**Hand-over after the customer visit: 900 mm camera slider**

The customer makes grip equipment and sells it from a catalogue to rental houses and small film studios. They want a hand-pushed cinema camera slider with a 900 mm track and no motor. Different crews will use it every week. They expect to sell 300 a year.

**What it carries**
- Camera and fluid head: 25 kg, with the centre of mass about 200 mm above the head's seat. Proof load 600 N.
- Heads with a 150 mm ball, a 100 mm ball, or a Mitchell flat mount (71 mm bore, 3/8 inch key). All seats come with the slider, plus a second 150 mm one. Crews change them with one ordinary key.
- The head's tie-down must be reachable by hand when the slider is on stands.

**How it moves**
- At least 450 mm of camera travel.
- A push of no more than 10 N with the full load, with no play that shows in the picture.
- No more than 0.5 mm of sag at mid-travel when held at both ends.
- A lock, worked by fingers, that holds against a 150 N pull.
- A separate adjustable resistance that can hold the loaded camera on a 4 degree slope.
- It must survive running into either end at 0.5 m/s, fully loaded.

**Size and mounting**
- No more than 1,000 mm long and 260 mm wide, with the 150 mm seat's rim no more than 160 mm above the underside.
- No more than 13 kg for the whole set, all seats included.
- 3/8-16 threads (ISO 1222) for stands at both ends, and for stands and accessories along both sides.

**Where it works**
- In studios and on location, from -10 to 45 °C, with dust, sand and the odd shower. Rental staff must be able to readjust it with hand tools.

# The design

The camera weighs 25 kg and I allow 3.3 kg for the carriage, so about 278 N rolls along the track. That is the easy load. The hard one is the end stop: 28 kg at 0.5 m/s carries 3.5 J, and the camera's centre sits far above the track, so the stop tries to tip the carriage over.

**Keeping the track stiff and light**

The camera needs an open middle for the tie-down, so I use two rails with a carriage between them. Each rail takes 139 N at mid-travel over about 840 mm between its end fixings. Two 25 mm steel shafts would sag 139 × 840³ / (48 × 205,000 × 19,200) = 0.44 mm, almost the whole allowance, and weigh 7 kg together. A channel in 7075 aluminium, 64 mm high and 26 mm wide with a 7.5 mm web and 11.5 mm lips, has about 430,000 mm⁴. It sags 0.06 mm and weighs 2.1 kg (840 mm² × 900 mm). The rollers run inside the channel, out of the way of hands.

Rollers directly on aluminium would soon press grit into it, so each lip gets a hardened steel raceway, bonded in a milled seat 4 mm deep. The raceways lie symmetrically about mid height, so a change of temperature doesn't bend the track up or down. They are 1 mm shorter than the rail, which leaves room for the difference in expansion.

The carriage passes 11 mm behind the rails' outer faces. Through a thread cut in the bare web, a long accessory screw would stop it dead and could bring the camera down. Each of the twenty side threads is therefore a closed steel insert, 8 mm deep with a 2 mm floor, which ends 1 mm short of the carriage. Its 20 mm flange lies behind the web, so a tightened accessory pulls it home. A screw driven against the floor with 20 N m rubs only in its thread and at its tip, so at a friction of 0.15 it presses with about 14.4 kN. Round an 8 mm tip that is 290 MPa in shear; 420 stainless steel, tempered to yield above 600, takes about 350. A greased screw, at 0.12, comes to about 340, which leaves almost nothing in hand. The same 20 N m tries to turn the insert, and at 10 MPa its epoxy holds about 34 N m.

**Guiding on one side only**

Grooved rollers on both rails would fight every error of gauge. Sideways, a rail has a stiffness of at least 300 N/mm at mid-span, so 0.2 mm of bow in each would cost 60 N or more, and still more near the ends. I therefore guide on the far rail alone: 6 mm round rods and four grooved track rollers. The near rail has flat strips, 5.5 mm wide, for four plain rollers with 11 mm treads, which float across.

On each side the outer two rollers, 170 mm apart, run on the lower raceway on fixed studs. The inner two, 64 mm apart, run under the upper raceway on studs with 0.8 mm of eccentricity. Turning these with a 3 mm key takes out the play, and a lock nut holds them. Oiled felt wipers sweep the raceways at the four corners.

**Stopping 28 kg**

Two 16 × 25 mm rubber buffers work at each end. Rubber stiffens as it is squeezed, and I estimate 11 mm and 840 N for the pair, still to be tested. The camera's share is 25/28.3 of that, 742 N. With its centre 350 mm above the buffers, which is more than the brief asks, the tipping moment is 260 N m. It is taken between the leading fixed rollers and the trailing eccentric ones, 117 mm apart: about 1.1 kN on each leading roller, against a static rating of 2.2 kN. Each trailing one takes 1.0 kN, 9 mm out on a 6 mm journal: about 420 MPa, so the studs are quenched and tempered 42CrMo4, which yields above 700.

The same blow puts about 1.5 kN on one upright and bends the 10 mm deck bridge under it. At its middle the bridge is 23 mm wide. Counting the countersink as if it went right through leaves 9.6 mm. With the load on three screws and the supports 128 mm apart, the middle sees 32 N m, and over 160 mm³ that gives about 200 MPa. 7075-T6 yields near 500.

The lock knob stands on the carriage's right end, so the right-hand buffers sit on 12 mm posts. They leave 23 mm in front of the released knob. The left pair is screwed to the carriage. Travel is 516 mm, 264 to the left of the middle and 252 to the right.

**Lock and drag**

A brake pressed sideways against the web is simple, but 250 N on a rubber pad (150 N at a friction of 0.6) would load the grooved rollers along their axes, and on the near rail it would push the rails apart. Both brakes therefore press up against the upper lip, on a 4 mm land beside the raceway, and the rollers take the reaction radially.

For the lock, an M8 knob with a 60 degree cone pushes down the tail of a pivoted brass shoe. The tail's arm is 20.6 mm and the pad's is 8.3 mm, so the lever multiplies by 2.5. With grease I estimate 460 N on the pad from 0.3 N m, which holds 275 N. Two and a half turns back it off, and a spring then turns the shoe until the pad is 0.6 mm clear.

The drag has its own knob, so locking never loses its setting. An M5 screw raises a nut by 4 mm under a 24 N/mm spring. At the tight end the spring is compressed 4.2 mm, for 100 N on a felt pad. At a friction of 0.3 that is up to 30 N. The pad sits 10 mm to the side of the spring, so friction in the shoe's guide may take a quarter of it. The slope needs 278 × sin 4° = 19 N.

**Seats for three kinds of head**

Two curved uprights, 60 mm high, carry one pattern of six M8 screws on a 169 mm circle. Every head plate fits it and takes a 6 mm key. A bowl fixed straight to the deck would save 60 mm of height, but its foot would be only 24 mm above the rails' underside. The tie-down would hang below the frame, within reach only from beneath. On the uprights its foot stays 20 mm above the deck, open to the front, the back and below.

**Making 300 a year**

Six hundred rails justify an extrusion die. The bar comes with 0.5 mm of stock in the channel, and the channel and both seats are milled in one set-up, because the rollers' fit depends on them. End blocks, carrier bars, bridges and uprights are milled from 7075, and the bowls are turned and then milled. All the aluminium is anodised. Studs, spacers, posts, side inserts and knobs are turned. Rollers, buffers, screws, dowels and clips are bought. There are no cables.

**Putting it together**

The side inserts are bonded into the rails from the channel, and then the raceways. Both rails are screwed to the left end block, whose tongues set the gauge. The carriage rolls in from the open end with its lock, drag and eccentrics slack, and the right block closes the frame. The end caps trap the raceways. Then the eccentrics are set and a head plate is screwed on. To replace a wiper or a pad, one end block comes off and the carriage rolls out.

**Against the brief**

- Length 906 mm of 1,000, width 232 mm of 260, rim height 138 mm of 160: met.
- Mass: my estimate for the whole set is about 12 kg against 13 kg. That is too close to call met, so the set must be weighed.
- Travel 516 mm with the short buffers: met. The longer stops must leave 450 mm.
- Sag: 0.06 mm from the rails' bending. Their twist and the end blocks add about 0.1 mm by estimate, and 0.5 mm is allowed. Met.
- Payload 25 kg: met by the working above. The 600 N proof load is to be tested on each slider.
- Push: about 1 % of 278 N plus the wipers, some 4 N. To be tested.
- Play: the eccentrics take it out where they are set, but the seats' tolerance may leave a few hundredths elsewhere. To be tested along the whole track.
- Lock 275 N against 150 N, and drag 23 to 30 N with new felt against 19 N: to be tested, also with wet pads. The 275 N holds only for the knob on the carriage's end. A knob that can't crush a hand at the stop: missed.
- End stop: rollers, studs and bridge hold a single blow by calculation at 3.5 J. Years of blows aren't shown: fatigue at the journal's shoulder and the bridge's countersink has to be worked out, with the lock nut's preload. The 10 J of a carriage let go on a slope: missed. The longer stops are still to be sized for it, and tested.
- Seats, one key and 3/8-16 threads at the ends: met. The side threads' inserts are to be tested for their hold in the web, also with a greased screw driven hard against the floor.
- Tie-down: met on stands. On a flat floor there are only 84 mm under the bowl, so a long handle won't fit.
- Readjustment: met, with a 3 mm key and a 10 mm spanner from inside the carriage.
- Temperature and dirt: to be tested. The channels are open along their whole length.

I accept some weak spots, except where I name a change. A side accessory's screw may enter the rail by only 8 mm; a longer one meets the insert's floor before it clamps. I still have to ask the customer how long their accessories' screws are; longer ones would need a collar. At the right stop a buffer lies 4 mm beside the lock knob's rim, so fingers must come from the other side. A hand on the knob can be crushed there, so the knob must move to the top of the carriage, as the drag's does. From there its screw would meet the edge of the deck bridge, and only 2.5 mm of the bar lie over the shoe's tail. The bar, the shoe and the screw's place have to be worked out anew, and the lock's force with them. A carriage let go on a slope can arrive faster than 0.5 m/s, so crews must use the drag or the lock there. At 4 degrees, 19 N over 516 mm brings up to 10 J instead of 3.5 J, so both ends need stops with a longer stroke, sized for this; they can take up to 66 mm of travel. Kept to 840 N, rubber like this would need about 31 mm of stroke (11 × 10 / 3.5) and so some 67 mm of length, at which a 16 mm column may buckle. Standing free at each end, such columns would also leave only 444 mm of travel, even without the posts (800 − 222 − 2 × 67). The kind of stop, its stroke and its guiding have to be worked out. The drag's shoe can follow little more than 1 mm of wear in its felt; then the pocket's rounded top corners stop it, and the felt must be replaced. But 1 mm of wear also takes 24 N off the spring, which leaves 17 to 23 N of drag, perhaps too little for the slope. The nut needs more travel or the felt an earlier change, to be settled before release. Changing a head plate means undoing six screws.

The model below still has the lock knob on the carriage's end and the short buffers. I won't release it until both are changed and the drag's loss of force with wear is settled.

design.py (build123d, millimetres) builds the pieces and their assembly, and ends with product, the parts list, where each made piece names the folder of its shop programs. Its other words: bodies: what moves as one, the first standing still; joins: how the copies of a body hold; joints: a tree, each at 0 in the pose drawn; after: joints that move first; holds_by: the pair that keeps a setting, or hand, or load; stops: copies that meet at the end of a range; couples: gears, screws, belts and cables; followers: pushed along until they touch; springs: their two ends; order: each copy with the way it comes from, and how far; show: about six seconds of the product at work; beside: lies by the product; carries: the load of its use; yearly: how many are made in a year; spec: the ratings, loads, sizes and flows of such a product; tools: tool points with their payload; tolerances: datums, sizes and fits that matter, by piece. Part 1 of 2:

FILE: design.py
"""Hand-pushed cinema camera 900 mm, with 150 mm bowl, 100 mm bowl and keyed flat base."""
from math import cos, degrees, hypot, radians, sin, sqrt, tan

from build123d import *


# ---- Threads: pitch and tap drill
UNC38 = 9.525  # 3/8-16 UNC, the tripod and stand thread of ISO 1222
PITCH = {3: 0.5, 4: 0.7, 5: 0.8, 6: 1.0, 8: 1.25, UNC38: 25.4 / 16, 12: 1.0}
TAP_DRILL = {3: 2.5, 4: 3.3, 5: 4.2, 6: 5.0, 8: 6.8, UNC38: 8.0, 12: 11.0}
CLEARANCE = {3: 3.4, 6: 6.6, 8: 9.0}
CSK_HEAD = 2.24  # head of ISO 10642, in diameters
DRILL_POINT = 140
TOP_THREAD, SIDE_THREAD, CAP_THREAD, DECK_THREAD, UPRIGHT_THREAD, ACCESSORY_THREAD = 6.5, 20, 8, 11.6, 14, 8  # depths of the blind threads
EDGE = 0.6  # chamfer on the edges that a hand meets
LEAD_IN = 0.3  # chamfer at the mouth of a fitted bore

# ---- Rail
RAIL_L, RAIL_H, RAIL_W = 900, 64, 26
GAUGE = 180  # clear between the lips
WEB, LIP = 7.5, 11.5
RAIL_CHAMFER, LIP_CHAMFER, WEB_FILLET = 1, 0.3, 1
FLUTE_Z, FLUTE_W, FLUTE_DEPTH = 13, 10, 1  # either side of mid height
TOP_HOLE_Y, TOP_HOLES = 6, 20
TOP_LINES, LINE_DEPTH = (TOP_HOLE_Y, 13), 0.4
HOLE_PITCH = 25
SIDE_GROUP_X, SIDE_HOLES = 200, 4
INSERT_D, INSERT_GAP, INSERT_FLANGE_D, INSERT_L, INSERT_FLOOR, INSERT_SINK = 14, 0.1, 20, 10, 2, 0.2  # closed side threads; length from the rail's outer face, floor included
ROSETTE_X, ROSETTE_R, ROSETTE_HOLES = 368, 17, 8
SIDE_SCREW_X, SIDE_SCREW_SINK = (407.5, 432.5), 0.9
NAME_L, NAME_H = 180, 55
NAME_T, NAME_PLAY = 1, 0.3  # thickness, and the play round the plate in its recess
NAME_R = 2  # corner radius
ROD_D, ROD_IN, ROD_SUNK, ROD_CHAMFER = 6, 8, 1, 0.5  # the far rail's raceways: from the lip's edge and under its face
STRIP_W, STRIP_H = 5.5, 5  # the near rail's flat raceways lie in the same seats
SEAT_W = ROD_D + 0.02  # milled with the channel in one set-up; its floor and flanks place the rod, and epoxy fills its corners
MID = RAIL_H / 2
LIP_Y = GAUGE / 2
OUTER_Y = LIP_Y + RAIL_W
WEB_Y = OUTER_Y - WEB
ROD_Y = LIP_Y + ROD_IN
ROD_Z = (LIP - ROD_SUNK, RAIL_H - LIP + ROD_SUNK)
STRIP_Z = (ROD_Z[0] - (ROD_D - STRIP_H) / 2, ROD_Z[1] + (ROD_D - STRIP_H) / 2)

# ---- End block, cap and buffer
BLOCK_L, BLOCK_H, BLOCK_WAIST, WAIST_Y, WAIST_R = 50, 62, 39, 60, 8.5
BLOCK_PLAY, TONGUE_PLAY, ROD_NOTCH_W = 0.3, 0.1, 8  # to the lips' edges; to their milled faces, and to the rods that the tongues trap
TONGUE_CHAMFER = WEB_FILLET + 0.2  # clears the channel's corners, so that the tongue's face seats on the web
SADDLE_Y, SADDLE_DEPTH = 37, 5
WINDOW_W, WINDOW_Z, WINDOW_R = 80, (16, 47), 5.5
NOTCH_DEPTH, MOUTH_CHAMFER = 21, 0.8
SOLE_NOTCH_Y, SOLE_NOTCH_W, SOLE_NOTCH_L, SOLE_NOTCH_H, SOLE_NOTCH_R = 60, 18, 10, 1.5, 4.2
STAND_HOLE_X, STAND_HOLE_MOUTH = 12, 12
PORT_Y, PORT_Z, PORT_D, PORT_BORE, PORT_DEPTH = 50, (17, 47), 9, 14.5, 9
HOLLOW_AT, HOLLOW_W, HOLLOW_DEPTH, HOLLOW_R = (27, 71), 20, 46, 6.3  # lightening pockets from below
CAP_W, CAP_T, CAP_R = 44, 3, 1
CAP_SCREWS = ((80, 25), (105.5, 16))  # from the track's middle, and either side of mid height
# Two buffers stop 28 kg from 0.5 m/s in 11 mm with 840 N; a camera 0.35 m above them then puts 1.1 kN on a roller, half its static rating.
BUFFER_D, BUFFER_L, BUFFER_PLATE, BUFFER_STUD, BUFFER_TAP = 16, 25, 1.5, 8, 9.2  # two on the carriage's left end, two on the right block
STOP_AT, STOP_L, STOP_THREAD_L = (82, 20), 12, 10  # posts under the right pair keep 23 mm free for the fingers before the released lock knob
BLOCK_X = RAIL_L / 2 - BLOCK_L
BLOCK_Z = (MID - BLOCK_H / 2, MID + BLOCK_H / 2)
ROD_L = RAIL_L - 1

# ---- Carriage
CARRIAGE_X = -2.5
CARRIAGE_L, BAR_T, BAR_GAP, BAR_BOTTOM = 222, 14, 1, 12
DECK_T, DECK_PLAY, OPENING_X, OPENING_R, DECK_WAIST_Y, DECK_FILLET = 10, 0.1, 60, 70.5, 33, 8.5
DECK_SCREW = (86, 64)
DOWEL_AT, DOWEL_D, DOWEL_L, DOWEL_HOLE = (103, 60), 4, 12, 7
POST_AT, POST_D, POST_BOTTOM, POST_CHAMFER = (57, 68), 20, 9, 2
LEG_X, LEG_Y, LEG_TIP_Y, LEG_BOTTOM, BAR_FILLET = 96, 43, 50, 23, 6.3
RIB_BOTTOM, SHELF_BOTTOM = 28, 46
END_X = CARRIAGE_L / 2
BAR_OUT = LIP_Y - BAR_GAP
BAR_IN = BAR_OUT - BAR_T
DECK_Z = RAIL_H
LEDGE_Z = DECK_Z - DECK_T
ENDS = (END_X + BUFFER_L - BLOCK_X - CARRIAGE_X, BLOCK_X - STOP_L - BUFFER_L - END_X - CARRIAGE_X)

# ---- Rollers and studs: grooved rollers on the far rail's rods guide the carriage, and plain ones on the near rail's strips let the gauge float
ROLLER_BORE, ROLLER_D, ROLLER_W, ROLLER_ROOT = 8, 24, 11, 22  # track roller LFR50/8-6: its axis runs 14 from that of a 6 mm rod; LR50/8 has no groove
ROLLER_RING, SEAL_D, SEAL_SUNK, GROOVE_R = 12, 18, 0.4, 3.04  # its pointed-arch groove is drawn round
FIXED_X, ECCENTRIC_X, ECCENTRICITY = 85, 32, 0.8
STUD_HEAD_D, STUD_HEAD_H, STUD_FIT, STUD_KEY, STUD_KEY_DEPTH = 13, 1.5, 0.02, 5, 3  # the flat heads clear the side inserts, which reach 10 into the rail
PILOT_L, PILOT_DEPTH = 4.5, 5.5
JOURNAL_D, JOURNAL_L, JOURNAL_THREAD_L, SEAT_SHORT, ADJUST_KEY = 6, 21, 12, 0.6, 3
RELIEF_D, RELIEF_W = 4.6, 2
NUT_BORE, NUT_DEPTH, WASHER_T = 17, 4, 1.6
SPACER_D, SPACER_BORE = 12, 8.1
SPACER_L = ROD_Y - ROLLER_W / 2 - BAR_OUT
STUD_GRIP = ROLLER_W + SPACER_L
FIXED_THREAD_L = BAR_T - PILOT_L
FIXED_Z, ECCENTRIC_Z = ROD_Z[0] + (ROD_D + ROLLER_ROOT) / 2, ROD_Z[1] - (ROD_D + ROLLER_ROOT) / 2

# ---- Wipers
HOLDER_W, HOLDER_H, HOLDER_T, HOLDER_FLOOR, HOLDER_SLOT, HOLDER_BORE, HOLDER_SEAT = 10, 24, 14, 4.5, 2.2, 6, 2.7
WIPER_W, WIPER_L, WIPER_T, WIPER_BITE, WIPER_THREAD = 9, 39.4, 3, 0.4, 8.2
WIPER_X = END_X - HOLDER_W / 2

# ---- Both brakes press up against the milled land of the upper lip, between its edge and the rod, so that the rollers take their force radially
LAND_Y, LAND_W, LAND_Z = LIP_Y + LIP_CHAMFER, 4, RAIL_H - LIP
SHOE_PLAY, POCKET_R, NOSE_Y, NOSE_Z = 0.1, 3.2, 89.5, 47

# ---- Lock: the knob's cone pushes down the tail of a pivoted shoe, whose nose lifts the pad; a spring turns the shoe back.
# Greased, 0.3 N m presses the pad with 460 N, which holds 275 N along the track. The knob takes no key; a hard grip of 0.7 N m puts 1 kN on a roller.
LOCK_Y, LOCK_Z = 66, 35
KNOB_D, KNOB_H, KNOB_DISH_D, KNOB_DISH, KNOB_EYE_D, KNOB_EYE, KNOB_GAP = 20, 6, 14, 0.8, 4, 2, 2
BOSS_D, BOSS_H, BOSS_FLATS = 20, 3, 18
BOSS_THREAD, BOSS_THREAD_L, BOSS_RELIEF_D, BOSS_TAP, BOSS_HOLE = 12, 14, 10.6, 15.6, 20
KNOB_THREAD_L, KNOB_RELIEF_D, STEM_D, STEM_BORE, CONE_ANGLE, CONE_TIP_R = 18.5, 6.2, 6, 6.1, 30, 1
CLIP_D, CLIP_GROOVE_D, CLIP_T, CLIP_PLAY, LOCK_TURNS = 9, 4, 0.7, 0.05, 2.5  # DIN 6799
PIVOT_AT, PIVOT_D, PIVOT_L, PIVOT_BORE = (84, 45), 5, 60, 5.05
PLUG_L, PLUG_TAP = 6, 7.5  # M6 set screws shut the bores of the pivot pin and the spring
LEVER_T, TAIL_Y, TAIL_Z, CUP_D, CUP_OFFSET = 11.8, 64, (26, 34), 14, 2.5  # the cone bears in a wider countersink in the tail
LEVER_POCKETS = ((62, 22, 51.5), (77, 22, 55.5))  # back, floor and roof: for the tail, and for the hub
PAD_L, PAD_T, PAD_BITE, PAD_STOP_W, PAD_STOP_H = 24, 1.5, 0.15, 1.5, 0.7  # 90 Shore A, bonded between two stops that take its shear
LOCK_SPRING = dict(wire=0.5, outer=4.6, active_coils=6, free_length=15)  # 5 N
KNOB_X = END_X + BOSS_H + KNOB_GAP
CONE_SLOPE = tan(radians(CONE_ANGLE))
STEM_L = KNOB_X - POST_AT[0] - LEVER_T / 2 + (CUP_D / 2 - CUP_OFFSET - STEM_D / 2) / CONE_SLOPE
KNOB_L = STEM_L + (STEM_D / 2 - CONE_TIP_R) / CONE_SLOPE
TAIL_ARM, PAD_ARM = hypot(PIVOT_AT[0] - LOCK_Y, PIVOT_AT[1] - LOCK_Z), LAND_Y + LAND_W / 2 - PIVOT_AT[0]
CUP_AT = (LOCK_Y - CUP_OFFSET * (PIVOT_AT[1] - LOCK_Z) / TAIL_ARM, LOCK_Z + CUP_OFFSET * (PIVOT_AT[0] - LOCK_Y) / TAIL_ARM)
PAD_Z = LAND_Z + PAD_BITE - PAD_T
LOCK_SPRING_L = TAIL_Z[0] - POST_BOTTOM - PLUG_L
LOCK_STROKE = LOCK_TURNS * PITCH[8]
LOCK_SWING = degrees(LOCK_STROKE * CONE_SLOPE / TAIL_ARM)
CLIP_AT = KNOB_GAP + BOSS_H + BOSS_THREAD_L + LOCK_STROKE

# ---- Drag: the knob draws up a nut, whose spring presses a hard felt pad with up to 100 N, for up to 30 N of drag; the tight end takes 0.2 N m.
# The nut stops on the pocket's floor and on the knob's shoulder. Backed off, its peg draws the shoe down by an eye: the pad stands clear, and the spring stays pressed.
DRAG_AT = (58, 82)
DRAG_KNOB_D, DRAG_KNOB_H, DRAG_KEY, DRAG_KEY_DEPTH = 16, 11, 6, 4
DRAG_TURNS, DRAG_SET = 5, 1
DRAG_TIP_D, DRAG_TIP_L, DRAG_TIP_BORE, DRAG_RELIEF_W, DRAG_END_PLAY = 3.8, 3, 4, 1.5, 0.2  # its tip is guided in the pocket's floor
SHOE_W, SHOE_Z, SHOE_BACK, POCKET_Z = 15.8, 38, 76.5, (15, 54.5)  # the pocket's roof leaves the shoe room to follow the felt's wear
DRAG_NUT_H, DRAG_NUT_L, DRAG_NUT_R = 6, 11, 3.5
PEG_D, PEG_L, PEG_CHAMFER, EYE_D, EYE_WALL = 5, 6, 0.5, 10, 2.5  # on the nut's front, and in the shoe's leg
DRAG_PAD_L, DRAG_PAD_T, DRAG_PAD_BITE, DRAG_PAD_GAP = 28, 2, 0.2, 0.4  # the gap is that of the loose end
DRAG_SPRING = dict(wire=1.6, outer=10, active_coils=4, free_length=17.2)  # 24 N/mm
DRAG_PAD_Z = LAND_Z + DRAG_PAD_BITE - DRAG_PAD_T
DRAG_KNOB_Z = DECK_Z + WASHER_T
DRAG_NUT_Z = POCKET_Z[0] + DRAG_SET * PITCH[5]
DRAG_SPRING_L = SHOE_Z - DRAG_NUT_Z - DRAG_NUT_H
SHOE_DROP = DRAG_PAD_BITE + DRAG_PAD_GAP
EYE_Z = POCKET_Z[0] + SHOE_DROP + (DRAG_NUT_H - PEG_D + EYE_D) / 2
DRAG_SHANK_L = DRAG_KNOB_Z - POCKET_Z[0] - DRAG_NUT_H - DRAG_TURNS * PITCH[5]
DRAG_SCREW_L = DRAG_KNOB_Z - POCKET_Z[0] - 2 * DRAG_END_PLAY
DRAG_CLIP_AT = DRAG_KNOB_Z - POCKET_Z[1] + DRAG_END_PLAY

# ---- Uprights and head plates
EAR_R, EAR_W, EAR_ANGLE, EAR_FILLET = 84.5, 18, 22.5, 3.2
EAR_BORE, EAR_GRIP, EAR_CHAMFER = 14, 4, 0.5
UPRIGHT_H = 60
REBATE_R, REBATE_DEPTH = 77.5, 4.5  # takes the ring of the 150 mm bowl
ACCESSORY_ANGLE, ACCESSORY_PITCH = 10, 16
# ball: radius of the head's ball (150 and 100 mm bowls); band: depth of the seat; step: relief under it
BOWL_150 = dict(ball=75, mouth=71.5, band=15, step=3, opening=24, depth=54, shell=85, ring=77, ring_t=18, ear_t=14)
BOWL_100 = dict(ball=50, mouth=46, band=6, step=1.5, opening=20, depth=31, shell=56, ring=78, ring_t=9, ear_t=9)
OPENING_LAND = 2
SPOKES, SPOKE_W, SPOKE_R, SPOKE_FILLET = 10, 10, (52.5, 69.5), (5.5, 3.2)
RAMP_R, RAMP_DEPTH, RAMP_ANGLE = (53.5, 63), 2.5, 24
# Mitchell flat base: 71 mm bore, slots for a 3/8 in key
FLAT_R, FLAT_T, FLAT_BORE, FLAT_COLLAR_D, FLAT_COLLAR_H = 87, 12, 71, 82, 2
FLAT_POCKET_R, FLAT_POCKET_DEPTH, FLAT_PAD_R, FLAT_HOLE_WALL, FLAT_FILLET = 79.5, 8, 76.5, 3.5, 2.2
KEY_ANGLES, KEY_W, KEY_DEPTH, KEY_BOSS_W, KEY_BOSS_R = (45, 90, 135, 225, 270, 315), 9.6, 5, 23, 64
SPARES_AT, SPARES_TURN = ((-10, -470), (272, -427), (523, -353)), (40, 40, 38)
EAR_OUT = EAR_R + EAR_W / 2
SHOULDER_Y = DECK_WAIST_Y + END_X - EAR_OUT
HEAD_Z = DECK_Z + UPRIGHT_H

BASE = (Align.CENTER, Align.CENTER, Align.MIN)
HANG = (Align.CENTER, Align.CENTER, Align.MAX)
SIDES = (-1, 1)


def polar(r, angle):
    return r * cos(radians(angle)), r * sin(radians(angle))


def row(count, centre=0):
    return [centre + (i - (count - 1) / 2) * HOLE_PITCH for i in range(count)]


def point_length(d):
    return d / 2 / tan(radians(DRILL_POINT / 2))


def drill_depth(d, thread):
    """Depth at full diameter of the tap drill under a blind thread."""
    return round(thread + 1.6 * PITCH[d], 1)


EAR_HOLES = [polar(EAR_R, side + a) for side in (0, 180) for a in (-EAR_ANGLE, 0, EAR_ANGLE)]
ACCESSORY_HOLES = [(s * a, UPRIGHT_H / 2 + k * ACCESSORY_PITCH) for s in SIDES
                   for a, k in ((ACCESSORY_ANGLE, -1), (ACCESSORY_ANGLE, 0), (ACCESSORY_ANGLE, 1), (2 * ACCESSORY_ANGLE, 0))]
CAP_HOLES = [(y, MID + s * z) for y, z in CAP_SCREWS for s in SIDES]
RAIL_UNC_HOLES = sorted([(s * x, MID) for s in SIDES for x in (*row(SIDE_HOLES, SIDE_GROUP_X), ROSETTE_X)])
ROSETTE = [(s * ROSETTE_X + u, MID + v) for s in SIDES for u, v in (polar(ROSETTE_R, 360 * k / ROSETTE_HOLES) for k in range(ROSETTE_HOLES))]
RAIL_SCREW_HOLES = sorted([(s * x, MID) for s in SIDES for x in SIDE_SCREW_X])


# ---- Features
class Turned(BasePartObject):
    """A body of revolution about Z through points (radius, z)."""

    def __init__(self, points, mode=Mode.ADD):
        outline = Wire.make_polygon([(r, 0, z) for r, z in points])
        super().__init__(Solid.revolve(Face(outline), 360, Axis.Z), mode=mode)


class DrilledHole(Turned):
    """A blind hole down from the workplane, with the drill's point."""

    def __init__(self, d, depth):
        super().__init__([(0, 1), (d / 2, 1), (d / 2, -depth), (0, -depth - point_length(d))], Mode.SUBTRACT)


class TappedHole(Turned):
    """A blind thread at its major diameter, and the tap drill's hole under it."""

    def __init__(self, d, thread, drilled=None):
        core, deep = TAP_DRILL[d], drilled or drill_depth(d, thread)
        super().__init__([(0, 1), (d / 2, 1), (d / 2, -thread), (core / 2, -thread), (core / 2, -deep), (0, -deep - point_length(core))], Mode.SUBTRACT)


class LeadIn(Turned):
    """The chamfer at the mouth of a bore."""

    def __init__(self, d, c=LEAD_IN):
        super().__init__([(0, 0), (d / 2 + c, 0), (d / 2 - c, -2 * c), (0, -2 * c)], Mode.SUBTRACT)


class SunkHole(Turned):
    """A clearance hole with the countersink for ISO 10642."""

    def __init__(self, d, depth, sink=0):
        head, bore = CSK_HEAD * d / 2 + sink, CLEARANCE[d] / 2
        super().__init__([(0, 0), (head, 0), (bore, bore - head), (bore, -depth), (0, -depth)], Mode.SUBTRACT)


class HexSocket(BasePartObject):
    """A key socket down from the workplane, over its drilled pilot."""

    def __init__(self, flats, depth, chip_room=0.5):
        corners = Wire.make_polygon([polar(flats / sqrt(3), 60 * k) for k in range(6)])
        deep = depth + chip_room
        pilot = Wire.make_polygon([(0, 0, 0), (flats / 2 - 0.025, 0, 0), (flats / 2 - 0.025, 0, -deep), (0, 0, -deep - point_length(flats))])
        super().__init__(Solid.extrude(Face(corners), (0, 0, -depth)) + Solid.revolve(Face(pilot), 360, Axis.Z), mode=Mode.SUBTRACT)


def facing(at, normal):
    return Plane(origin=at, z_dir=normal)


def corners_at(sketch, *points):
    return [sketch.vertices().sort_by_distance((*p, 0))[0] for p in points]


def rim(part, z):
    """The outer edges of the level faces at height z."""
    return [e for f in part.faces().filter_by(Plane.XY) if abs(f.center().Z - z) < 1e-4 for e in f.outer_wire().edges()]


# ---- Frame
def rail_section(skin=0):
    """The extrusion, across from its outer face and up from its foot; skin is stock for milling the channel."""
    near, far, c = MID - FLUTE_Z - FLUTE_W / 2, MID - FLUTE_Z + FLUTE_W / 2, RAIL_CHAMFER
    web, lip = WEB + skin, LIP + skin
    with BuildSketch() as section:
        Polygon((0, MID), (0, far), (FLUTE_DEPTH, far - FLUTE_DEPTH), (FLUTE_DEPTH, near + FLUTE_DEPTH), (0, near), (0, c), (c, 0), (RAIL_W - c, 0),
                (RAIL_W, c), (RAIL_W, LIP - LIP_CHAMFER), (RAIL_W - LIP_CHAMFER - skin, lip), (web, lip), (web, MID), align=None)
        fillet(corners_at(section, (web, lip)), WEB_FILLET)
        with Locations(*[(y, 0) for y in TOP_LINES]):
            Polygon((-2 * LINE_DEPTH, 0), (2 * LINE_DEPTH, 0), (0, LINE_DEPTH), align=None, mode=Mode.SUBTRACT)
        mirror(about=Plane.XZ.offset(-MID))
    return section.sketch


def make_rail():
    with BuildPart() as rail:
        with BuildSketch(Plane.YZ):
            add(rail_section())
        extrude(amount=RAIL_L / 2, both=True)
        with Locations(*[(0, RAIL_W - ROD_IN, z) for z in ROD_Z]):
            Box(RAIL_L, SEAT_W, ROD_D, mode=Mode.SUBTRACT)
        with BuildSketch(Plane.XZ):
            with Locations((0, MID)):
                RectangleRounded(NAME_L + 2 * NAME_PLAY, NAME_H + 2 * NAME_PLAY, NAME_R + NAME_PLAY)
        extrude(amount=-NAME_T, mode=Mode.SUBTRACT)
        with Locations(Plane.XZ):
            with Locations(*RAIL_UNC_HOLES):  # for the side inserts
                Hole(INSERT_D / 2, WEB)
                LeadIn(INSERT_D)
            with Locations(*ROSETTE):
                Hole(5 / 2, WEB)
            with Locations(*RAIL_SCREW_HOLES):
                SunkHole(8, WEB, SIDE_SCREW_SINK)
        with Locations(*[facing((x, WEB, z), (0, 1, 0)) for x, z in RAIL_UNC_HOLES]):
            LeadIn(INSERT_D)
        with Locations(*[(x, TOP_HOLE_Y, RAIL_H) for x in row(TOP_HOLES)]):
            TappedHole(5, TOP_THREAD)
    return rail.part


def make_raceway_rod():
    with BuildPart() as rod:
        Cylinder(ROD_D / 2, ROD_L)
        chamfer(rod.edges().filter_by(GeomType.CIRCLE), ROD_CHAMFER)
    return rod.part


def make_raceway_strip():
    with BuildPart() as strip:
        Box(ROD_L, STRIP_W, STRIP_H)
    return strip.part


def make_side_insert():
    """The rail's outer face lies at z = 0; the flange lies behind the web."""
    shank, flange = (INSERT_D - INSERT_GAP) / 2, INSERT_FLANGE_D / 2
    with BuildPart() as insert:
        Turned([(0, -INSERT_SINK), (shank, -INSERT_SINK), (shank, -WEB), (flange, -WEB), (flange, -INSERT_L), (0, -INSERT_L)])
        with Locations((0, 0, -INSERT_SINK)):
            Hole(UNC38 / 2, INSERT_L - INSERT_FLOOR - INSERT_SINK)
            LeadIn(UNC38)
    return insert.part


def make_name_plate():
    with BuildPart() as plate:
        with BuildSketch():
            RectangleRounded(NAME_L, NAME_H, NAME_R)
        extrude(amount=NAME_T)
    return plate.part


def block_plan(half_width):
    slope_y = WAIST_Y + BLOCK_L - BLOCK_WAIST
    half = [(0, half_width), (BLOCK_L, half_width), (BLOCK_L, slope_y), (BLOCK_WAIST, WAIST_Y)]
    with BuildSketch() as plan:
        Polygon(*[(x, -y) for x, y in half], *half[::-1], align=None)
        fillet(corners_at(plan, (BLOCK_WAIST, WAIST_Y), (BLOCK_WAIST, -WAIST_Y)), WAIST_R)
    return plan.sketch


def block_hollows():
    with BuildSketch() as hollows:
        with Locations(*[(HOLLOW_AT[0], s * HOLLOW_AT[1]) for s in SIDES]):
            RectangleRounded(HOLLOW_W, HOLLOW_W, HOLLOW_R)
    return hollows.sketch


def block_notch():
    """In plan, what is open above the window, before the top bridge."""
    with BuildSketch() as notch:
        RectangleRounded(2 * NOTCH_DEPTH, WINDOW_W, WINDOW_R)
    return notch.sketch


def block_window(height=WINDOW_Z[1] - WINDOW_Z[0], more=0):
    with BuildSketch() as window:
        with Locations((0, WINDOW_Z[0] + height / 2)):
            RectangleRounded(WINDOW_W + 2 * more, height + 2 * more, WINDOW_R + more)
    return window.sketch


def sole_notch(side):
    with BuildSketch() as notch:
        with Locations((0, side * SOLE_NOTCH_Y)):
            RectangleRounded(2 * SOLE_NOTCH_L, SOLE_NOTCH_W, SOLE_NOTCH_R)
    return notch.sketch


def make_end_block():
    """The face toward the carriage lies at x = 0."""
    bottom, top = BLOCK_Z
    tongue = RAIL_H - 2 * (LIP + TONGUE_PLAY)
    with BuildPart() as block:
        with BuildSketch(Plane.XY.offset(bottom)):
            add(block_plan(LIP_Y - BLOCK_PLAY))
        extrude(amount=BLOCK_H)
        chamfer(rim(block, bottom) + rim(block, top), EDGE)
        with BuildSketch(Plane.XY.offset(MID - tongue / 2)):  # tongues in the channels
            add(block_plan(WEB_Y))
        extrude(amount=tongue)
        chamfer([e for e in block.edges().filter_by(Axis.X) if abs(abs(e.center().Y) - WEB_Y) < 1e-4], TONGUE_CHAMFER)
        with BuildSketch(Plane.YZ):
            Polygon((-SADDLE_Y, top - SADDLE_DEPTH), (SADDLE_Y, top - SADDLE_DEPTH), (SADDLE_Y + SADDLE_DEPTH, top), (-SADDLE_Y - SADDLE_DEPTH, top), align=None)
            add(block_window())
            with Locations(*[(s * PORT_Y, z) for s in SIDES for z in PORT_Z]):
                Circle(PORT_D / 2)
            with Locations(*[(s * ROD_Y, z) for s in SIDES for z in ROD_Z]):
                Rectangle(ROD_NOTCH_W, ROD_D + 2 * TONGUE_PLAY)
        extrude(amount=BLOCK_L, mode=Mode.SUBTRACT)
        with BuildSketch(Plane.XY.offset(WINDOW_Z[1] - WINDOW_R)):
            add(block_notch())
        extrude(amount=BLOCK_H, mode=Mode.SUBTRACT)
        for x, way, mouth in ((0, 1, block_window(BLOCK_H, MOUTH_CHAMFER)), (BLOCK_WAIST, -1, block_window(more=MOUTH_CHAMFER))):
            with BuildSketch(Plane.YZ.offset(x)):
                add(mouth)
            extrude(amount=way * MOUTH_CHAMFER, taper=45, mode=Mode.SUBTRACT)
        for plan, depth in ((block_hollows(), HOLLOW_DEPTH), *[(sole_notch(s), SOLE_NOTCH_H) for s in SIDES]):
            with BuildSketch(Plane.XY.offset(bottom)):
                add(plan)
            extrude(amount=depth, mode=Mode.SUBTRACT)
        with Locations(*[facing((0, s * PORT_Y, z), (-1, 0, 0)) for s in SIDES for z in PORT_Z]):
            Hole(PORT_BORE / 2, PORT_DEPTH)
            LeadIn(PORT_BORE, EDGE)
        with Locations(*[facing((BLOCK_WAIST, s * PORT_Y, z), (1, 0, 0)) for s in SIDES for z in PORT_Z]):
            LeadIn(PORT_D, EDGE)
        with Locations(*[facing((0, s * STOP_AT[0], STOP_AT[1]), (-1, 0, 0)) for s in SIDES]):  # for the buffer posts; one block serves both ends
            TappedHole(6, DECK_THREAD)
        with Locations((STAND_HOLE_X, 0, WINDOW_Z[0])):
            CounterSinkHole(UNC38 / 2, STAND_HOLE_MOUTH / 2, WINDOW_Z[0], 90)
        with Locations(*[facing((x - BLOCK_X, s * WEB_Y, MID), (0, s, 0)) for s in SIDES for x in SIDE_SCREW_X]):
            TappedHole(8, SIDE_THREAD)
        with Locations(*[facing((BLOCK_L, s * y, z), (1, 0, 0)) for s in SIDES for y, z in CAP_HOLES]):
            TappedHole(3, CAP_THREAD)
    return block.part


def make_end_cap():
    """X runs outward from the track's middle, Y up from mid height."""
    with BuildPart() as cap:
        with BuildSketch():
            with Locations((OUTER_Y - CAP_W / 2, 0)):
                RectangleRounded(CAP_W, RAIL_H, CAP_R)
        extrude(amount=CAP_T)
        with Locations(*[(y, z - MID, CAP_T) for y, z in CAP_HOLES]):
            SunkHole(3, CAP_T)
    return cap.part


def make_buffer_post():
    with BuildPart() as post:
        Turned([*knob_head(BUFFER_D, STOP_L, LEAD_IN), (RELIEF_D / 2, 0), (RELIEF_D / 2, -RELIEF_W), (3, -RELIEF_W), *thread_end(6, -STOP_THREAD_L)])
        with Locations((0, 0, STOP_L)):
            TappedHole(5, BUFFER_TAP)
    return post.part


# ---- Carriage
def bar_plan(z):
    """The carrier bar from height z upward: bar and posts, then legs, ribs, and the shelves that carry the bridges."""
    (px, py), r = POST_AT, POST_D / 2
    meet = sqrt(r ** 2 - (BAR_IN - py) ** 2)
    if z >= SHELF_BOTTOM:
        inward, corners = [(px, BAR_IN), (OPENING_X, py), (OPENING_X, LEG_Y)], [(OPENING_X, py - r)]
    elif z >= RIB_BOTTOM:
        inward, corners = [(px, BAR_IN), (px, py - r), (LEG_X, py - r), (LEG_X, LEG_Y)], [(LEG_X, py - r)]
    elif z >= LEG_BOTTOM:
        inward, corners = [(LEG_X, BAR_IN), (LEG_X, LEG_Y)], [(px + meet, BAR_IN), (LEG_X, BAR_IN)]
    else:
        inward, corners = [], [(px + meet, BAR_IN)]
    with BuildSketch() as plan:
        with Locations((0, BAR_IN)):
            Rectangle(END_X, BAR_T, align=Align.MIN)
        with Locations(POST_AT):
            Circle(r)
        if inward:
            Polygon(*inward, (END_X - SHOULDER_Y + LEG_Y, LEG_Y), (END_X, SHOULDER_Y), (END_X, BAR_IN), align=None)
            corners.append((END_X, SHOULDER_Y))
        fillet(corners_at(plan, (px - meet, BAR_IN), *corners), BAR_FILLET)
        mirror(about=Plane.YZ)
    return plan.sketch


def carrier_bar(buffer_end):
    """What both carrier bars share, as the far one lies in the carriage."""
    with BuildPart() as bar:
        with Locations((0, BAR_IN + BAR_T / 2, BAR_BOTTOM)):
            Box(CARRIAGE_L, BAR_T, DECK_Z - BAR_BOTTOM, align=BASE)
        chamfer(rim(bar, DECK_Z), EDGE)
        for z in (BAR_BOTTOM, LEG_BOTTOM, RIB_BOTTOM, SHELF_BOTTOM):
            with BuildSketch(Plane.XY.offset(z)):
                add(bar_plan(z))
            extrude(amount=LEDGE_Z - z)
        with BuildSketch(Plane.YZ):  # the legs taper toward their feet
            Polygon((LEG_Y, LEG_BOTTOM), (LEG_TIP_Y, LEG_BOTTOM), (LEG_Y, SHELF_BOTTOM), align=None)
        extrude(amount=END_X, both=True, mode=Mode.SUBTRACT)
        r, c = POST_D / 2, POST_CHAMFER
        with Locations(*[(s * POST_AT[0], POST_AT[1], 0) for s in SIDES]):
            Turned([(0, POST_BOTTOM), (r - c, POST_BOTTOM), (r, POST_BOTTOM + c), (r, BAR_BOTTOM), (0, BAR_BOTTOM)])
        for s in SIDES:
            with Locations((s * DECK_SCREW[0], DECK_SCREW[1], LEDGE_Z)):
                TappedHole(6, DECK_THREAD)
            with Locations((s * DOWEL_AT[0], DOWEL_AT[1], LEDGE_Z)):
                DrilledHole(DOWEL_D, DOWEL_HOLE)
                LeadIn(DOWEL_D)
            with Locations(facing((s * FIXED_X, BAR_OUT, FIXED_Z), (0, 1, 0))):
                CounterBoreHole(6 / 2, ROLLER_BORE / 2, PILOT_DEPTH, BAR_T)
                LeadIn(ROLLER_BORE)
            with Locations(facing((s * ECCENTRIC_X, BAR_IN, ECCENTRIC_Z), (0, -1, 0))):
                CounterBoreHole(JOURNAL_D / 2, NUT_BORE / 2, NUT_DEPTH, BAR_T)
            with Locations(facing((s * ECCENTRIC_X, BAR_OUT, ECCENTRIC_Z), (0, 1, 0))):
                LeadIn(JOURNAL_D)
            with Locations(facing((s * WIPER_X, BAR_OUT, MID), (0, 1, 0))):
                TappedHole(3, WIPER_THREAD)
        with Locations(facing((buffer_end * END_X, LOCK_Y, LOCK_Z), (buffer_end, 0, 0))):
            TappedHole(5, BUFFER_TAP)
    return bar.part


def shoe_pocket(x, shoe_w, floor, roof):
    """Seen from the bar's outer face."""
    with BuildSketch() as pocket:
        with Locations((x, (floor + roof) / 2)):
            RectangleRounded(shoe_w + 2 * SHOE_PLAY, roof - floor, POCKET_R)
    return pocket.sketch


def make_lock_carrier_bar():
    with BuildPart() as bar:
        add(carrier_bar(-1))
        for back, floor, roof in LEVER_POCKETS:
            with BuildSketch(Plane.XZ.offset(-BAR_OUT)):
                add(shoe_pocket(POST_AT[0], LEVER_T, floor, roof))
            extrude(amount=BAR_OUT - back, mode=Mode.SUBTRACT)
        with Locations(facing((END_X, LOCK_Y, LOCK_Z), (1, 0, 0))):
            TappedHole(BOSS_THREAD, BOSS_TAP, BOSS_HOLE)
            Hole(STEM_BORE / 2, END_X - POST_AT[0])
        with Locations(facing((END_X, *PIVOT_AT), (1, 0, 0))):
            Hole(3, PLUG_TAP)
            DrilledHole(PIVOT_BORE, PLUG_L + PIVOT_L)
        with Locations(facing((*POST_AT, POST_BOTTOM), (0, 0, -1))):
            TappedHole(6, PLUG_TAP, TAIL_Z[0] - POST_BOTTOM)
    return bar.part


def make_drag_carrier_bar():
    with BuildPart() as bar:
        add(carrier_bar(1))
        with BuildSketch(Plane.XZ.offset(-BAR_OUT)):
            add(shoe_pocket(DRAG_AT[0], SHOE_W, *POCKET_Z))
        extrude(amount=BAR_OUT - SHOE_BACK + SHOE_PLAY, mode=Mode.SUBTRACT)
        with Locations((*DRAG_AT, DECK_Z)):
            CounterBoreHole(DRAG_TIP_BORE / 2, STEM_BORE / 2, DECK_Z - POCKET_Z[1], DECK_Z)
            LeadIn(STEM_BORE)
    return bar.part


def bridge_plan():
    width, meet = BAR_IN - DECK_PLAY, sqrt(OPENING_R ** 2 - OPENING_X ** 2)
    half = [(OPENING_X, width), (END_X, width), (END_X, SHOULDER_Y), (EAR_OUT, DECK_WAIST_Y)]
    with BuildSketch() as plan:
        Polygon(*[(x, -y) for x, y in half], *half[::-1], align=None)
        Circle(OPENING_R, mode=Mode.SUBTRACT)
        fillet(corners_at(plan, *[(x, s * y) for s in SIDES for x, y in ((EAR_OUT, DECK_WAIST_Y), (OPENING_X, meet))]), DECK_FILLET)
        fillet(corners_at(plan, *[(END_X, s * SHOULDER_Y) for s in SIDES]), BAR_FILLET)
    return plan.sketch


def make_deck_bridge():
    with BuildPart() as bridge:
        extrude(bridge_plan(), DECK_T, dir=(0, 0, 1))
        chamfer(rim(bridge, DECK_T), EDGE)
        with Locations(*[(DECK_SCREW[0], s * DECK_SCREW[1], DECK_T) for s in SIDES]):
            SunkHole(6, DECK_T)
        with Locations(*[facing((x, y, 0), (0, 0, -1)) for x, y in EAR_HOLES[:3]]):
            SunkHole(6, DECK_T)
        with Locations(*[facing((DOWEL_AT[0], s * DOWEL_AT[1], 0), (0, 0, -1)) for s in SIDES]):
            DrilledHole(DOWEL_D, DOWEL_HOLE)
            LeadIn(DOWEL_D)
    return bridge.part


def ear_plan():
    with BuildSketch() as plan:
        SlotArc(Edge.make_circle(EAR_R, start_angle=-EAR_ANGLE, end_angle=EAR_ANGLE), EAR_W)
    return plan.sketch


def make_upright():
    with BuildPart() as upright:
        extrude(ear_plan(), UPRIGHT_H, dir=(0, 0, 1))
        chamfer(rim(upright, 0) + rim(upright, UPRIGHT_H), EDGE)
        with Locations((0, 0, UPRIGHT_H)):
            Hole(REBATE_R, REBATE_DEPTH)
        with Locations(*[(x, y, UPRIGHT_H) for x, y in EAR_HOLES[:3]]):
            TappedHole(8, UPRIGHT_THREAD)
        with Locations(*[facing((x, y, 0), (0, 0, -1)) for x, y in EAR_HOLES[:3]]):
            TappedHole(6, DECK_THREAD)
        with Locations(*[facing((*polar(EAR_OUT, a), z), (*polar(1, a), 0)) for a, z in ACCESSORY_HOLES]):
            TappedHole(4, ACCESSORY_THREAD)
    return upright.part


# ---- Head plates: the top face lies at z = 0
def plate_plan(ring):
    with BuildSketch() as plan:
        Circle(ring)
        with PolarLocations(0, 2):
            add(ear_plan())
        fillet([v for v in plan.vertices() if abs(Vector(v).length - ring) < 1e-3 and abs(v.Y) > 1], EAR_FILLET)
    return plan.sketch


def bowl_points(b):
    """(radius, z) at the mouth, both ends of the relief step, the opening, and both ends of the outer sphere."""
    centre = sqrt(b["ball"] ** 2 - b["mouth"] ** 2)
    seat = sqrt(b["ball"] ** 2 - (centre + b["band"]) ** 2)
    outer = [(sqrt(b["shell"] ** 2 - (centre + deep) ** 2), -deep) for deep in (b["depth"], b["ring_t"])]
    return (b["mouth"], 0), (seat, -b["band"]), (seat, -b["band"] - b["step"]), (b["opening"], OPENING_LAND - b["depth"]), *outer


def bowl(b):
    mouth, seat, step, opening, foot, shoulder = bowl_points(b)
    with BuildPart() as plate:
        extrude(plate_plan(b["ring"]), b["ear_t"], dir=(0, 0, -1))
        chamfer(rim(plate, 0), EDGE)
        with BuildSketch(Plane.XZ):
            with BuildLine():
                Polyline(shoulder, (b["ring"] - EDGE, shoulder[1]), (b["ring"] - EDGE, -EDGE), (0, -EDGE), (0, foot[1]), foot)
                RadiusArc(foot, shoulder, -b["shell"])
            make_face()
        revolve(axis=Axis.Z)
        if b["ring_t"] > b["ear_t"]:
            with Locations((0, 0, -b["ear_t"])):
                Cylinder(b["ring"], b["ring_t"] - b["ear_t"], align=HANG)
        with BuildSketch(Plane.XZ):
            with BuildLine():
                RadiusArc(mouth, seat, b["ball"])
                Line(seat, step)
                RadiusArc(step, opening, b["ball"])
                Polyline(opening, (b["opening"], foot[1]), (0, foot[1]), (0, 0), mouth)
            make_face()
        revolve(axis=Axis.Z, mode=Mode.SUBTRACT)
        with Locations(*EAR_HOLES):
            CounterBoreHole(CLEARANCE[8] / 2, EAR_BORE / 2, b["ear_t"] - EAR_GRIP, b["ear_t"])
            LeadIn(EAR_BORE, EAR_CHAMFER)
    return plate.part


def make_bowl_150():
    return bowl(BOWL_150)


def spoke_window():
    """The window between the first two spokes."""
    with BuildSketch() as window:
        Circle(SPOKE_R[1])
        Circle(SPOKE_R[0], mode=Mode.SUBTRACT)
        split(bisect_by=Plane.XZ.offset(-SPOKE_W / 2), keep=Keep.BOTTOM)
        split(bisect_by=Plane.XZ.rotated((0, 0, 360 / SPOKES)).offset(SPOKE_W / 2), keep=Keep.TOP)
        for r, radius in zip(SPOKE_R, SPOKE_FILLET):
            fillet([v for v in window.vertices() if abs(Vector(v).length - r) < 1e-3], radius)
    return window.sketch


def make_bowl_100():
    with BuildPart() as plate:
        add(bowl(BOWL_100))
        with BuildSketch():
            with PolarLocations(0, SPOKES):
                add(spoke_window())
        extrude(amount=-BOWL_100["ring_t"], mode=Mode.SUBTRACT)
        for k in range(1, SPOKES, 2):  # every other spoke falls toward the ring
            with BuildSketch(Plane.XZ.rotated((0, 0, 360 * k / SPOKES - RAMP_ANGLE / 2))):
                Polygon((RAMP_R[0], 0), (RAMP_R[1], -RAMP_DEPTH), (SPOKE_R[1], -RAMP_DEPTH), (SPOKE_R[1], 0), align=None)
            revolve(axis=Axis.Z, revolution_arc=RAMP_ANGLE, mode=Mode.SUBTRACT)
    return plate.part


def flat_pocket():
    with BuildSketch() as pocket:
        Circle(FLAT_POCKET_R)
        with PolarLocations(0, 2):
            SlotArc(Edge.make_circle(EAR_R, start_angle=-EAR_ANGLE, end_angle=EAR_ANGLE), 2 * (EAR_R - FLAT_PAD_R), mode=Mode.SUBTRACT)
        with Locations(*EAR_HOLES):
            Circle(EAR_BORE / 2 + FLAT_HOLE_WALL, mode=Mode.SUBTRACT)
        with Locations(*[Rot(0, 0, a) * Pos(KEY_BOSS_R, 0) for a in KEY_ANGLES]):
            Rectangle(FLAT_R, KEY_BOSS_W, align=(Align.MIN, Align.CENTER), mode=Mode.SUBTRACT)
        fillet([v for v in pocket.vertices() if Vector(v).length > FLAT_PAD_R - 1e-3], FLAT_FILLET)
    return pocket.sketch


def make_flat_base():
    with BuildPart() as plate:
        extrude(plate_plan(FLAT_R), FLAT_T, dir=(0, 0, -1))
        chamfer(rim(plate, 0), EDGE)
        extrude(flat_pocket(), FLAT_POCKET_DEPTH, dir=(0, 0, -1), mode=Mode.SUBTRACT)
        with Locations((0, 0, -FLAT_POCKET_DEPTH)):
            Cylinder(FLAT_COLLAR_D / 2, FLAT_COLLAR_H, align=BASE)
        Hole(FLAT_BORE / 2)
        with Locations(*[Rot(0, 0, a) * Pos(FLAT_R, 0) for a in KEY_ANGLES]):
            Box(2 * (FLAT_R - KEY_BOSS_R), KEY_W, KEY_DEPTH, align=HANG, mode=Mode.SUBTRACT)
        with Locations(*EAR_HOLES):
            CounterBoreHole(CLEARANCE[8] / 2, EAR_BORE / 2, FLAT_T - EAR_GRIP, FLAT_T)
            LeadIn(EAR_BORE, EAR_CHAMFER)
    return plate.part


# ---- Rollers: a stud's origin lies under its head, its shank points to -z
def knob_head(d, h, c=0.5):
    return [(0, h), (d / 2 - c, h), (d / 2, h - c), (d / 2, c), (d / 2 - c, 0)]


def thread_end(d, z):
    lead = 0.7 * PITCH[d]
    return [(d / 2, z + lead), (d / 2 - lead, z), (0, z)]


def make_fixed_stud():
    r, seat = (ROLLER_BORE - STUD_FIT) / 2, -(STUD_GRIP + PILOT_L)
    with BuildPart() as stud:
        Turned([*knob_head(STUD_HEAD_D, STUD_HEAD_H, 0.3), (r, 0), (r, seat + 0.4), (r - 0.4, seat), (RELIEF_D / 2, seat), (RELIEF_D / 2, seat - RELIEF_W),
                (3, seat - RELIEF_W), *thread_end(6, seat - FIXED_THREAD_L)])
        with Locations((0, 0, STUD_HEAD_H)):
            HexSocket(STUD_KEY, STUD_KEY_DEPTH)
    return stud.part


def make_eccentric_stud():
    r, seat = (ROLLER_BORE - STUD_FIT) / 2, SEAT_SHORT - STUD_GRIP
    with BuildPart() as stud:
        Turned([*knob_head(STUD_HEAD_D, STUD_HEAD_H, 0.3), (r, 0), (r, seat), (0, seat)])
        with Locations((ECCENTRICITY, 0, 0)):
            j = (JOURNAL_D - STUD_FIT) / 2
            Turned([(0, seat), (j, seat), *[(min(x, j), z) for x, z in thread_end(6, seat - JOURNAL_L)]])
        with Locations(facing((ECCENTRICITY, 0, seat - JOURNAL_L), (0, 0, -1))):
            HexSocket(ADJUST_KEY, STUD_KEY_DEPTH)
    return stud.part


def make_roller_spacer():
    with BuildPart() as spacer:
        Cylinder(SPACER_D / 2, SPACER_L, align=BASE)
        Hole(SPACER_BORE / 2)
    return spacer.part


def make_wiper_holder():
    with BuildPart() as holder:
        Box(HOLDER_W, HOLDER_H, HOLDER_T, align=BASE)
        with Locations((0, 0, HOLDER_FLOOR)):
            Box(HOLDER_SLOT, HOLDER_H, HOLDER_T, align=BASE, mode=Mode.SUBTRACT)
        with Locations((0, 0, HOLDER_T)):
            CounterBoreHole(CLEARANCE[3] / 2, HOLDER_BORE / 2, HOLDER_T - HOLDER_SEAT)
    return holder.part


def make_wiper():
    with BuildPart() as wiper:
        with BuildSketch():
            Rectangle(WIPER_W, WIPER_L)
            with Locations(*[(0, z - MID) for z in ROD_Z]):
                Circle(ROD_D / 2 - WIPER_BITE, mode=Mode.SUBTRACT)
        extrude(amount=WIPER_T)
    return wiper.part


def make_flat_wiper():
    with BuildPart() as wiper:
        Box(WIPER_W, STRIP_Z[1] - STRIP_Z[0] - STRIP_H + 2 * WIPER_BITE, WIPER_T, align=BASE)
    return wiper.part


# ---- Lock
def clip_groove(z):
    r, low = CLIP_GROOVE_D / 2, z - CLIP_T - CLIP_PLAY
    return [(r, z), (r + 1, z), (r + 1, low), (r, low)]


def make_lock_knob():
    stem = STEM_D / 2
    with BuildPart() as knob:  # the knurl on the rim is drawn plain
        Turned([*knob_head(KNOB_D, KNOB_H), (KNOB_RELIEF_D / 2, 0), (KNOB_RELIEF_D / 2, -RELIEF_W), (4, -RELIEF_W), (4, -KNOB_THREAD_L + 4 - stem),
                (stem, -KNOB_THREAD_L), (stem, -STEM_L), (CONE_TIP_R, -KNOB_L), (0, -KNOB_L)])
        Turned(clip_groove(-CLIP_AT), Mode.SUBTRACT)
        with Locations((0, 0, KNOB_H)):
            Hole(KNOB_DISH_D / 2, KNOB_DISH)
            DrilledHole(KNOB_EYE_D, KNOB_EYE)
    return knob.part


def make_lock_boss():
    with BuildPart() as boss:
        Turned([*knob_head(BOSS_D, BOSS_H, 0.3), (BOSS_RELIEF_D / 2, 0), (BOSS_RELIEF_D / 2, -RELIEF_W), (BOSS_THREAD / 2, -RELIEF_W),
                *thread_end(BOSS_THREAD, -BOSS_THREAD_L)])
        Hole(4)
        with GridLocations(BOSS_FLATS + BOSS_D, 0, 2, 1):  # spanner flats
            Box(BOSS_D, BOSS_D, BOSS_H, align=BASE, mode=Mode.SUBTRACT)
    return boss.part


def lever_profile(top):
    """Across the track and up, about the pivot. Its back and belly rise at 45 degrees."""
    (sole, heel), front = TAIL_Z, LAND_Y + LAND_W
    points = [(TAIL_Y, sole), (front - NOSE_Z + sole, sole), (front, NOSE_Z), (front, top), (TAIL_Y + top - heel, top), (TAIL_Y, heel)]
    with BuildSketch() as profile:
        Polygon(*[(y - PIVOT_AT[0], z - PIVOT_AT[1]) for y, z in points], align=None)
    return profile.sketch


def lever_nose():
    with BuildSketch() as nose:
        with Locations((NOSE_Y - PIVOT_AT[0], NOSE_Z - PIVOT_AT[1])):
            Rectangle(LAND_Y + LAND_W - NOSE_Y, PAD_Z + PAD_STOP_H - NOSE_Z, align=Align.MIN)
    return nose.sketch


def make_lock_shoe():
    """The origin lies on the pivot, which runs along X."""
    with BuildPart() as shoe:
        for section, length in ((lever_profile(PAD_Z), LEVER_T), (lever_nose(), PAD_L + 2 * PAD_STOP_W)):
            with BuildSketch(Plane.YZ):
                add(section)
            extrude(amount=length / 2, both=True)
        with Locations((0, PAD_ARM, PAD_Z - PIVOT_AT[1])):
            Box(PAD_L, 2 * LAND_W, PAD_T, align=BASE, mode=Mode.SUBTRACT)
        with Locations(Plane.YZ.offset(LEVER_T / 2)):
            Hole(PIVOT_BORE / 2, LEVER_T)
            LeadIn(PIVOT_BORE)
            with Locations((CUP_AT[0] - PIVOT_AT[0], CUP_AT[1] - PIVOT_AT[1])):
                Turned([(0, 0), (CUP_D / 2, 0), (0, -CUP_D / 2 / CONE_SLOPE)], Mode.SUBTRACT)
    return shoe.part


def make_lock_pad():
    with BuildPart() as pad:
        Box(PAD_L, LAND_W, PAD_T, align=BASE)
    return pad.part


def coil_spring(sizes, length):
    with BuildPart() as spring:
        Cylinder(sizes["outer"] / 2, length, align=BASE)
        Hole(sizes["outer"] / 2 - sizes["wire"])
    return spring.part


def make_lock_spring():
    return coil_spring(LOCK_SPRING, LOCK_SPRING_L)


# ---- Drag: the origins of shoe and nut lie on the screw's axis, in their soles
def make_drag_knob():
    stem, tip, relief, end = STEM_D / 2, DRAG_TIP_D / 2, -DRAG_SHANK_L - DRAG_RELIEF_W, -DRAG_SCREW_L - DRAG_TIP_L
    with BuildPart() as knob:  # the knurl on the rim is drawn plain
        Turned([*knob_head(DRAG_KNOB_D, DRAG_KNOB_H), (stem, 0), (stem, -DRAG_SHANK_L), (tip, -DRAG_SHANK_L), (tip, relief), (5 / 2, relief),
                (5 / 2, 5 / 2 - tip - DRAG_SCREW_L), (tip, -DRAG_SCREW_L), (tip, end + LEAD_IN), (tip - LEAD_IN, end), (0, end)])
        Turned(clip_groove(-DRAG_CLIP_AT), Mode.SUBTRACT)
        with Locations((0, 0, DRAG_KNOB_H)):
            HexSocket(DRAG_KEY, DRAG_KEY_DEPTH)
    return knob.part


def shoe_section(ears=False):
    """Seen from the bar's outer face; the ears widen the nose for the pad, and a leg hangs from it before the nut."""
    with BuildSketch() as section:
        Rectangle(SHOE_W, DRAG_PAD_Z - SHOE_Z, align=(Align.CENTER, Align.MIN))
        if ears:
            with Locations((0, NOSE_Z - SHOE_Z)):
                Rectangle(DRAG_PAD_L, DRAG_PAD_Z - NOSE_Z, align=(Align.CENTER, Align.MIN))
            Rectangle(SHOE_W, SHOE_Z - EYE_Z + EYE_D / 2 + EYE_WALL, align=(Align.CENTER, Align.MAX))
            fillet(corners_at(section, *[(s * SHOE_W / 2, NOSE_Z - SHOE_Z) for s in SIDES]), POCKET_R)
    return section.sketch


def make_drag_shoe():
    front = LAND_Y + LAND_W
    with BuildPart() as shoe:
        for section, back in ((shoe_section(), SHOE_BACK), (shoe_section(ears=True), NOSE_Y)):
            with BuildSketch(Plane.XZ.offset(DRAG_AT[1] - front)):
                add(section)
            extrude(amount=front - back)
        with Locations((0, 0, DRAG_PAD_Z - SHOE_Z)):
            Hole(STEM_BORE / 2)
            LeadIn(STEM_BORE)
        with Locations(facing((0, front - DRAG_AT[1], EYE_Z - SHOE_Z), (0, 1, 0))):
            Hole(EYE_D / 2)
    return shoe.part


def nut_section():
    with BuildSketch() as section:
        Rectangle(SHOE_W, DRAG_NUT_H, align=(Align.CENTER, Align.MIN))
        fillet(section.vertices().group_by(Axis.Y)[0], DRAG_NUT_R)
    return section.sketch


def make_drag_nut():
    with BuildPart() as nut:
        with BuildSketch(Plane.XZ):
            add(nut_section())
        extrude(amount=DRAG_NUT_L / 2, both=True)
        with Locations(facing((0, DRAG_NUT_L / 2, DRAG_NUT_H / 2), (0, 1, 0))):
            Cylinder(PEG_D / 2, PEG_L, align=BASE)
        chamfer(nut.faces().sort_by(Axis.Y)[-1].edges(), PEG_CHAMFER)
        Hole(5 / 2)
    return nut.part


def make_drag_spring():
    return coil_spring(DRAG_SPRING, DRAG_SPRING_L)


def make_drag_pad():
    with BuildPart() as pad:
        Box(DRAG_PAD_L, LAND_W, DRAG_PAD_T, align=BASE)
    return pad.part


# ---- Bought parts
def make_roller_inner_ring():
    with BuildPart() as ring:
        Cylinder(ROLLER_RING / 2, ROLLER_W)
        Hole(ROLLER_BORE / 2)
    return ring.part

def make_roller_outer_ring(grooved):
    with BuildPart() as ring:
        Cylinder(ROLLER_D / 2, ROLLER_W)
        chamfer(ring.edges().filter_by(GeomType.CIRCLE), 0.3)
        Hole(ROLLER_RING / 2 + 0.03)
        with Locations(*[facing((0, 0, s * ROLLER_W / 2), (0, 0, s)) for s in SIDES]):
            Hole(SEAL_D / 2, SEAL_SUNK)
        if grooved:
            Torus(ROLLER_ROOT / 2 + GROOVE_R, GROOVE_R, mode=Mode.SUBTRACT)
    return ring.part


def make_buffer_stud():
    with BuildPart() as stud:
        Turned([(0, BUFFER_PLATE), (BUFFER_D / 2, BUFFER_PLATE), (BUFFER_D / 2, 0), (5 / 2, 0), *thread_end(5, -BUFFER_STUD)])
    return stud.part


def make_buffer():
    with BuildPart() as buffer:
        Cylinder(BUFFER_D / 2, BUFFER_L - BUFFER_PLATE, align=BASE)
        fillet(buffer.edges().filter_by(GeomType.CIRCLE).sort_by(Axis.Z)[-1], 1)
    return buffer.part


def make_set_screw():
    with BuildPart() as screw:
        Turned([(0, 0), (3, 0), (3, 0.6 - PLUG_L), (2.4, -PLUG_L), (0, -PLUG_L)])
        HexSocket(3, 2.3, 0)
    return screw.part


def make_countersunk_screw(d, length, key):
    head = CSK_HEAD * d / 2
    with BuildPart() as screw:
        Turned([(0, 0), (head, 0), (d / 2, d / 2 - head), (d / 2, 0.1 * d - length), (0.4 * d, -length), (0, -length)])
        HexSocket(key, 0.44 * d, 0)
    return screw.part


def make_cap_screw(d, length, head_d, key):
    with BuildPart() as screw:
        Turned([(0, d), (head_d / 2 - 0.7, d), (head_d / 2, d - 0.7), (head_d / 2, 0), (d / 2, 0), (d / 2, 0.6 - length), (d / 2 - 0.6, -length), (0, -length)])
        with Locations((0, 0, d)):
            HexSocket(key, 0.55 * d, 0)
    return screw.part


def make_button_screw():
    with BuildPart() as screw:
        Turned([(0, 1.65), (1.4, 1.65), (2.3, 1.1), (2.85, 0.35), (2.85, 0), (1.5, 0), (1.5, -9.7), (1.2, -10), (0, -10)])
        with Locations((0, 0, 1.65)):
            HexSocket(2, 1.05, 0)
    return screw.part


def make_lock_nut():
    with BuildPart() as nut:
        with BuildSketch():
            RegularPolygon(5, 6, major_radius=False)
        extrude(amount=5.2)
        Turned([(0, 5.2), (4.7, 5.2), (4, 7), (0, 7)])
        Hole(3)
    return nut.part


def make_washer(d, bore, thickness):
    with BuildPart() as washer:
        Cylinder(d / 2, thickness, align=BASE)
        Hole(bore / 2)
    return washer.part


def make_dowel(d, length):
    r, c = d / 2, d / 10
    with BuildPart() as dowel:
        Turned([(0, 0), (r - c, 0), (r, c), (r, length - c), (r - c, length), (0, length)])
    return dowel.part


def make_clip():
    with BuildPart() as clip:
        Cylinder(CLIP_D / 2, CLIP_T, align=BASE)
        Hole(CLIP_GROOVE_D / 2)
        Box(CLIP_D, 3.3, CLIP_T, align=(Align.MIN, Align.CENTER, Align.MIN), mode=Mode.SUBTRACT)
    return clip.part


# ---- Places. The far rail, the right end and the lock side come first; their twins are turned half round.
HALVES = (Rot(0, 0, 0), Rot(0, 0, 180))
TO_X, TO_Y, DOWN = Rot(0, 90, 0), Rot(-90, 0, 0), Rot(180, 0, 0)  # a piece's +z to +x, +y and -z
CARRIAGE = Pos(CARRIAGE_X, 0, 0)
FAR, NEAR = CARRIAGE_HALVES = [CARRIAGE * half for half in HALVES]
FIXED = [side * Pos(s * FIXED_X, ROD_Y, FIXED_Z) * TO_Y for side in CARRIAGE_HALVES for s in SIDES]
ECCENTRIC = [side * Pos(s * ECCENTRIC_X - ECCENTRICITY, ROD_Y, ECCENTRIC_Z) * TO_Y for side in CARRIAGE_HALVES for s in SIDES]
GROOVED, PLAIN = FIXED[:2] + ECCENTRIC[:2], FIXED[2:] + ECCENTRIC[2:]
ROLLERS = GROOVED + PLAIN
NUT_SEATS = [side * Pos(s * ECCENTRIC_X, BAR_IN + NUT_DEPTH, ECCENTRIC_Z) * TO_Y * DOWN for side in CARRIAGE_HALVES for s in SIDES]
STOPS = [Pos(BLOCK_X, s * STOP_AT[0], STOP_AT[1]) * TO_X * DOWN for s in SIDES]
BUFFERS = [place * Pos(0, 0, STOP_L) for place in STOPS] + [CARRIAGE * Pos(-END_X, s * LOCK_Y, LOCK_Z) * TO_X * DOWN for s in SIDES]
HOLDERS = [side * Pos(s * WIPER_X, BAR_OUT, MID) * TO_Y for side in CARRIAGE_HALVES for s in SIDES]
WIPERS = [place * Pos(-WIPER_T / 2, 0, ROD_Y - BAR_OUT) * TO_X for place in HOLDERS]
CAPS = [end * Pos(RAIL_L / 2, 0, MID) * Plane(origin=(0, 0, 0), x_dir=(0, s, 0), z_dir=(1, 0, 0)).location for end in HALVES for s in SIDES]
KNOB = FAR * Pos(KNOB_X, LOCK_Y, LOCK_Z) * TO_X
PIVOT = FAR * Pos(POST_AT[0], *PIVOT_AT)
PLUGS = (FAR * Pos(END_X, *PIVOT_AT) * TO_X, FAR * Pos(*POST_AT, POST_BOTTOM) * DOWN)
LOCK_SPRING_SEAT = FAR * Pos(*POST_AT, POST_BOTTOM + PLUG_L)
DRAG = NEAR * Pos(*DRAG_AT, 0)
SPARES = [Pos(*at, z) * Rot(0, 0, turn) for at, turn, z in zip(SPARES_AT, SPARES_TURN, (BOWL_150["depth"], BOWL_100["depth"], FLAT_T))]

if __name__ == "__main__":
    rail, rod, strip = make_rail(), make_raceway_rod(), make_raceway_strip()
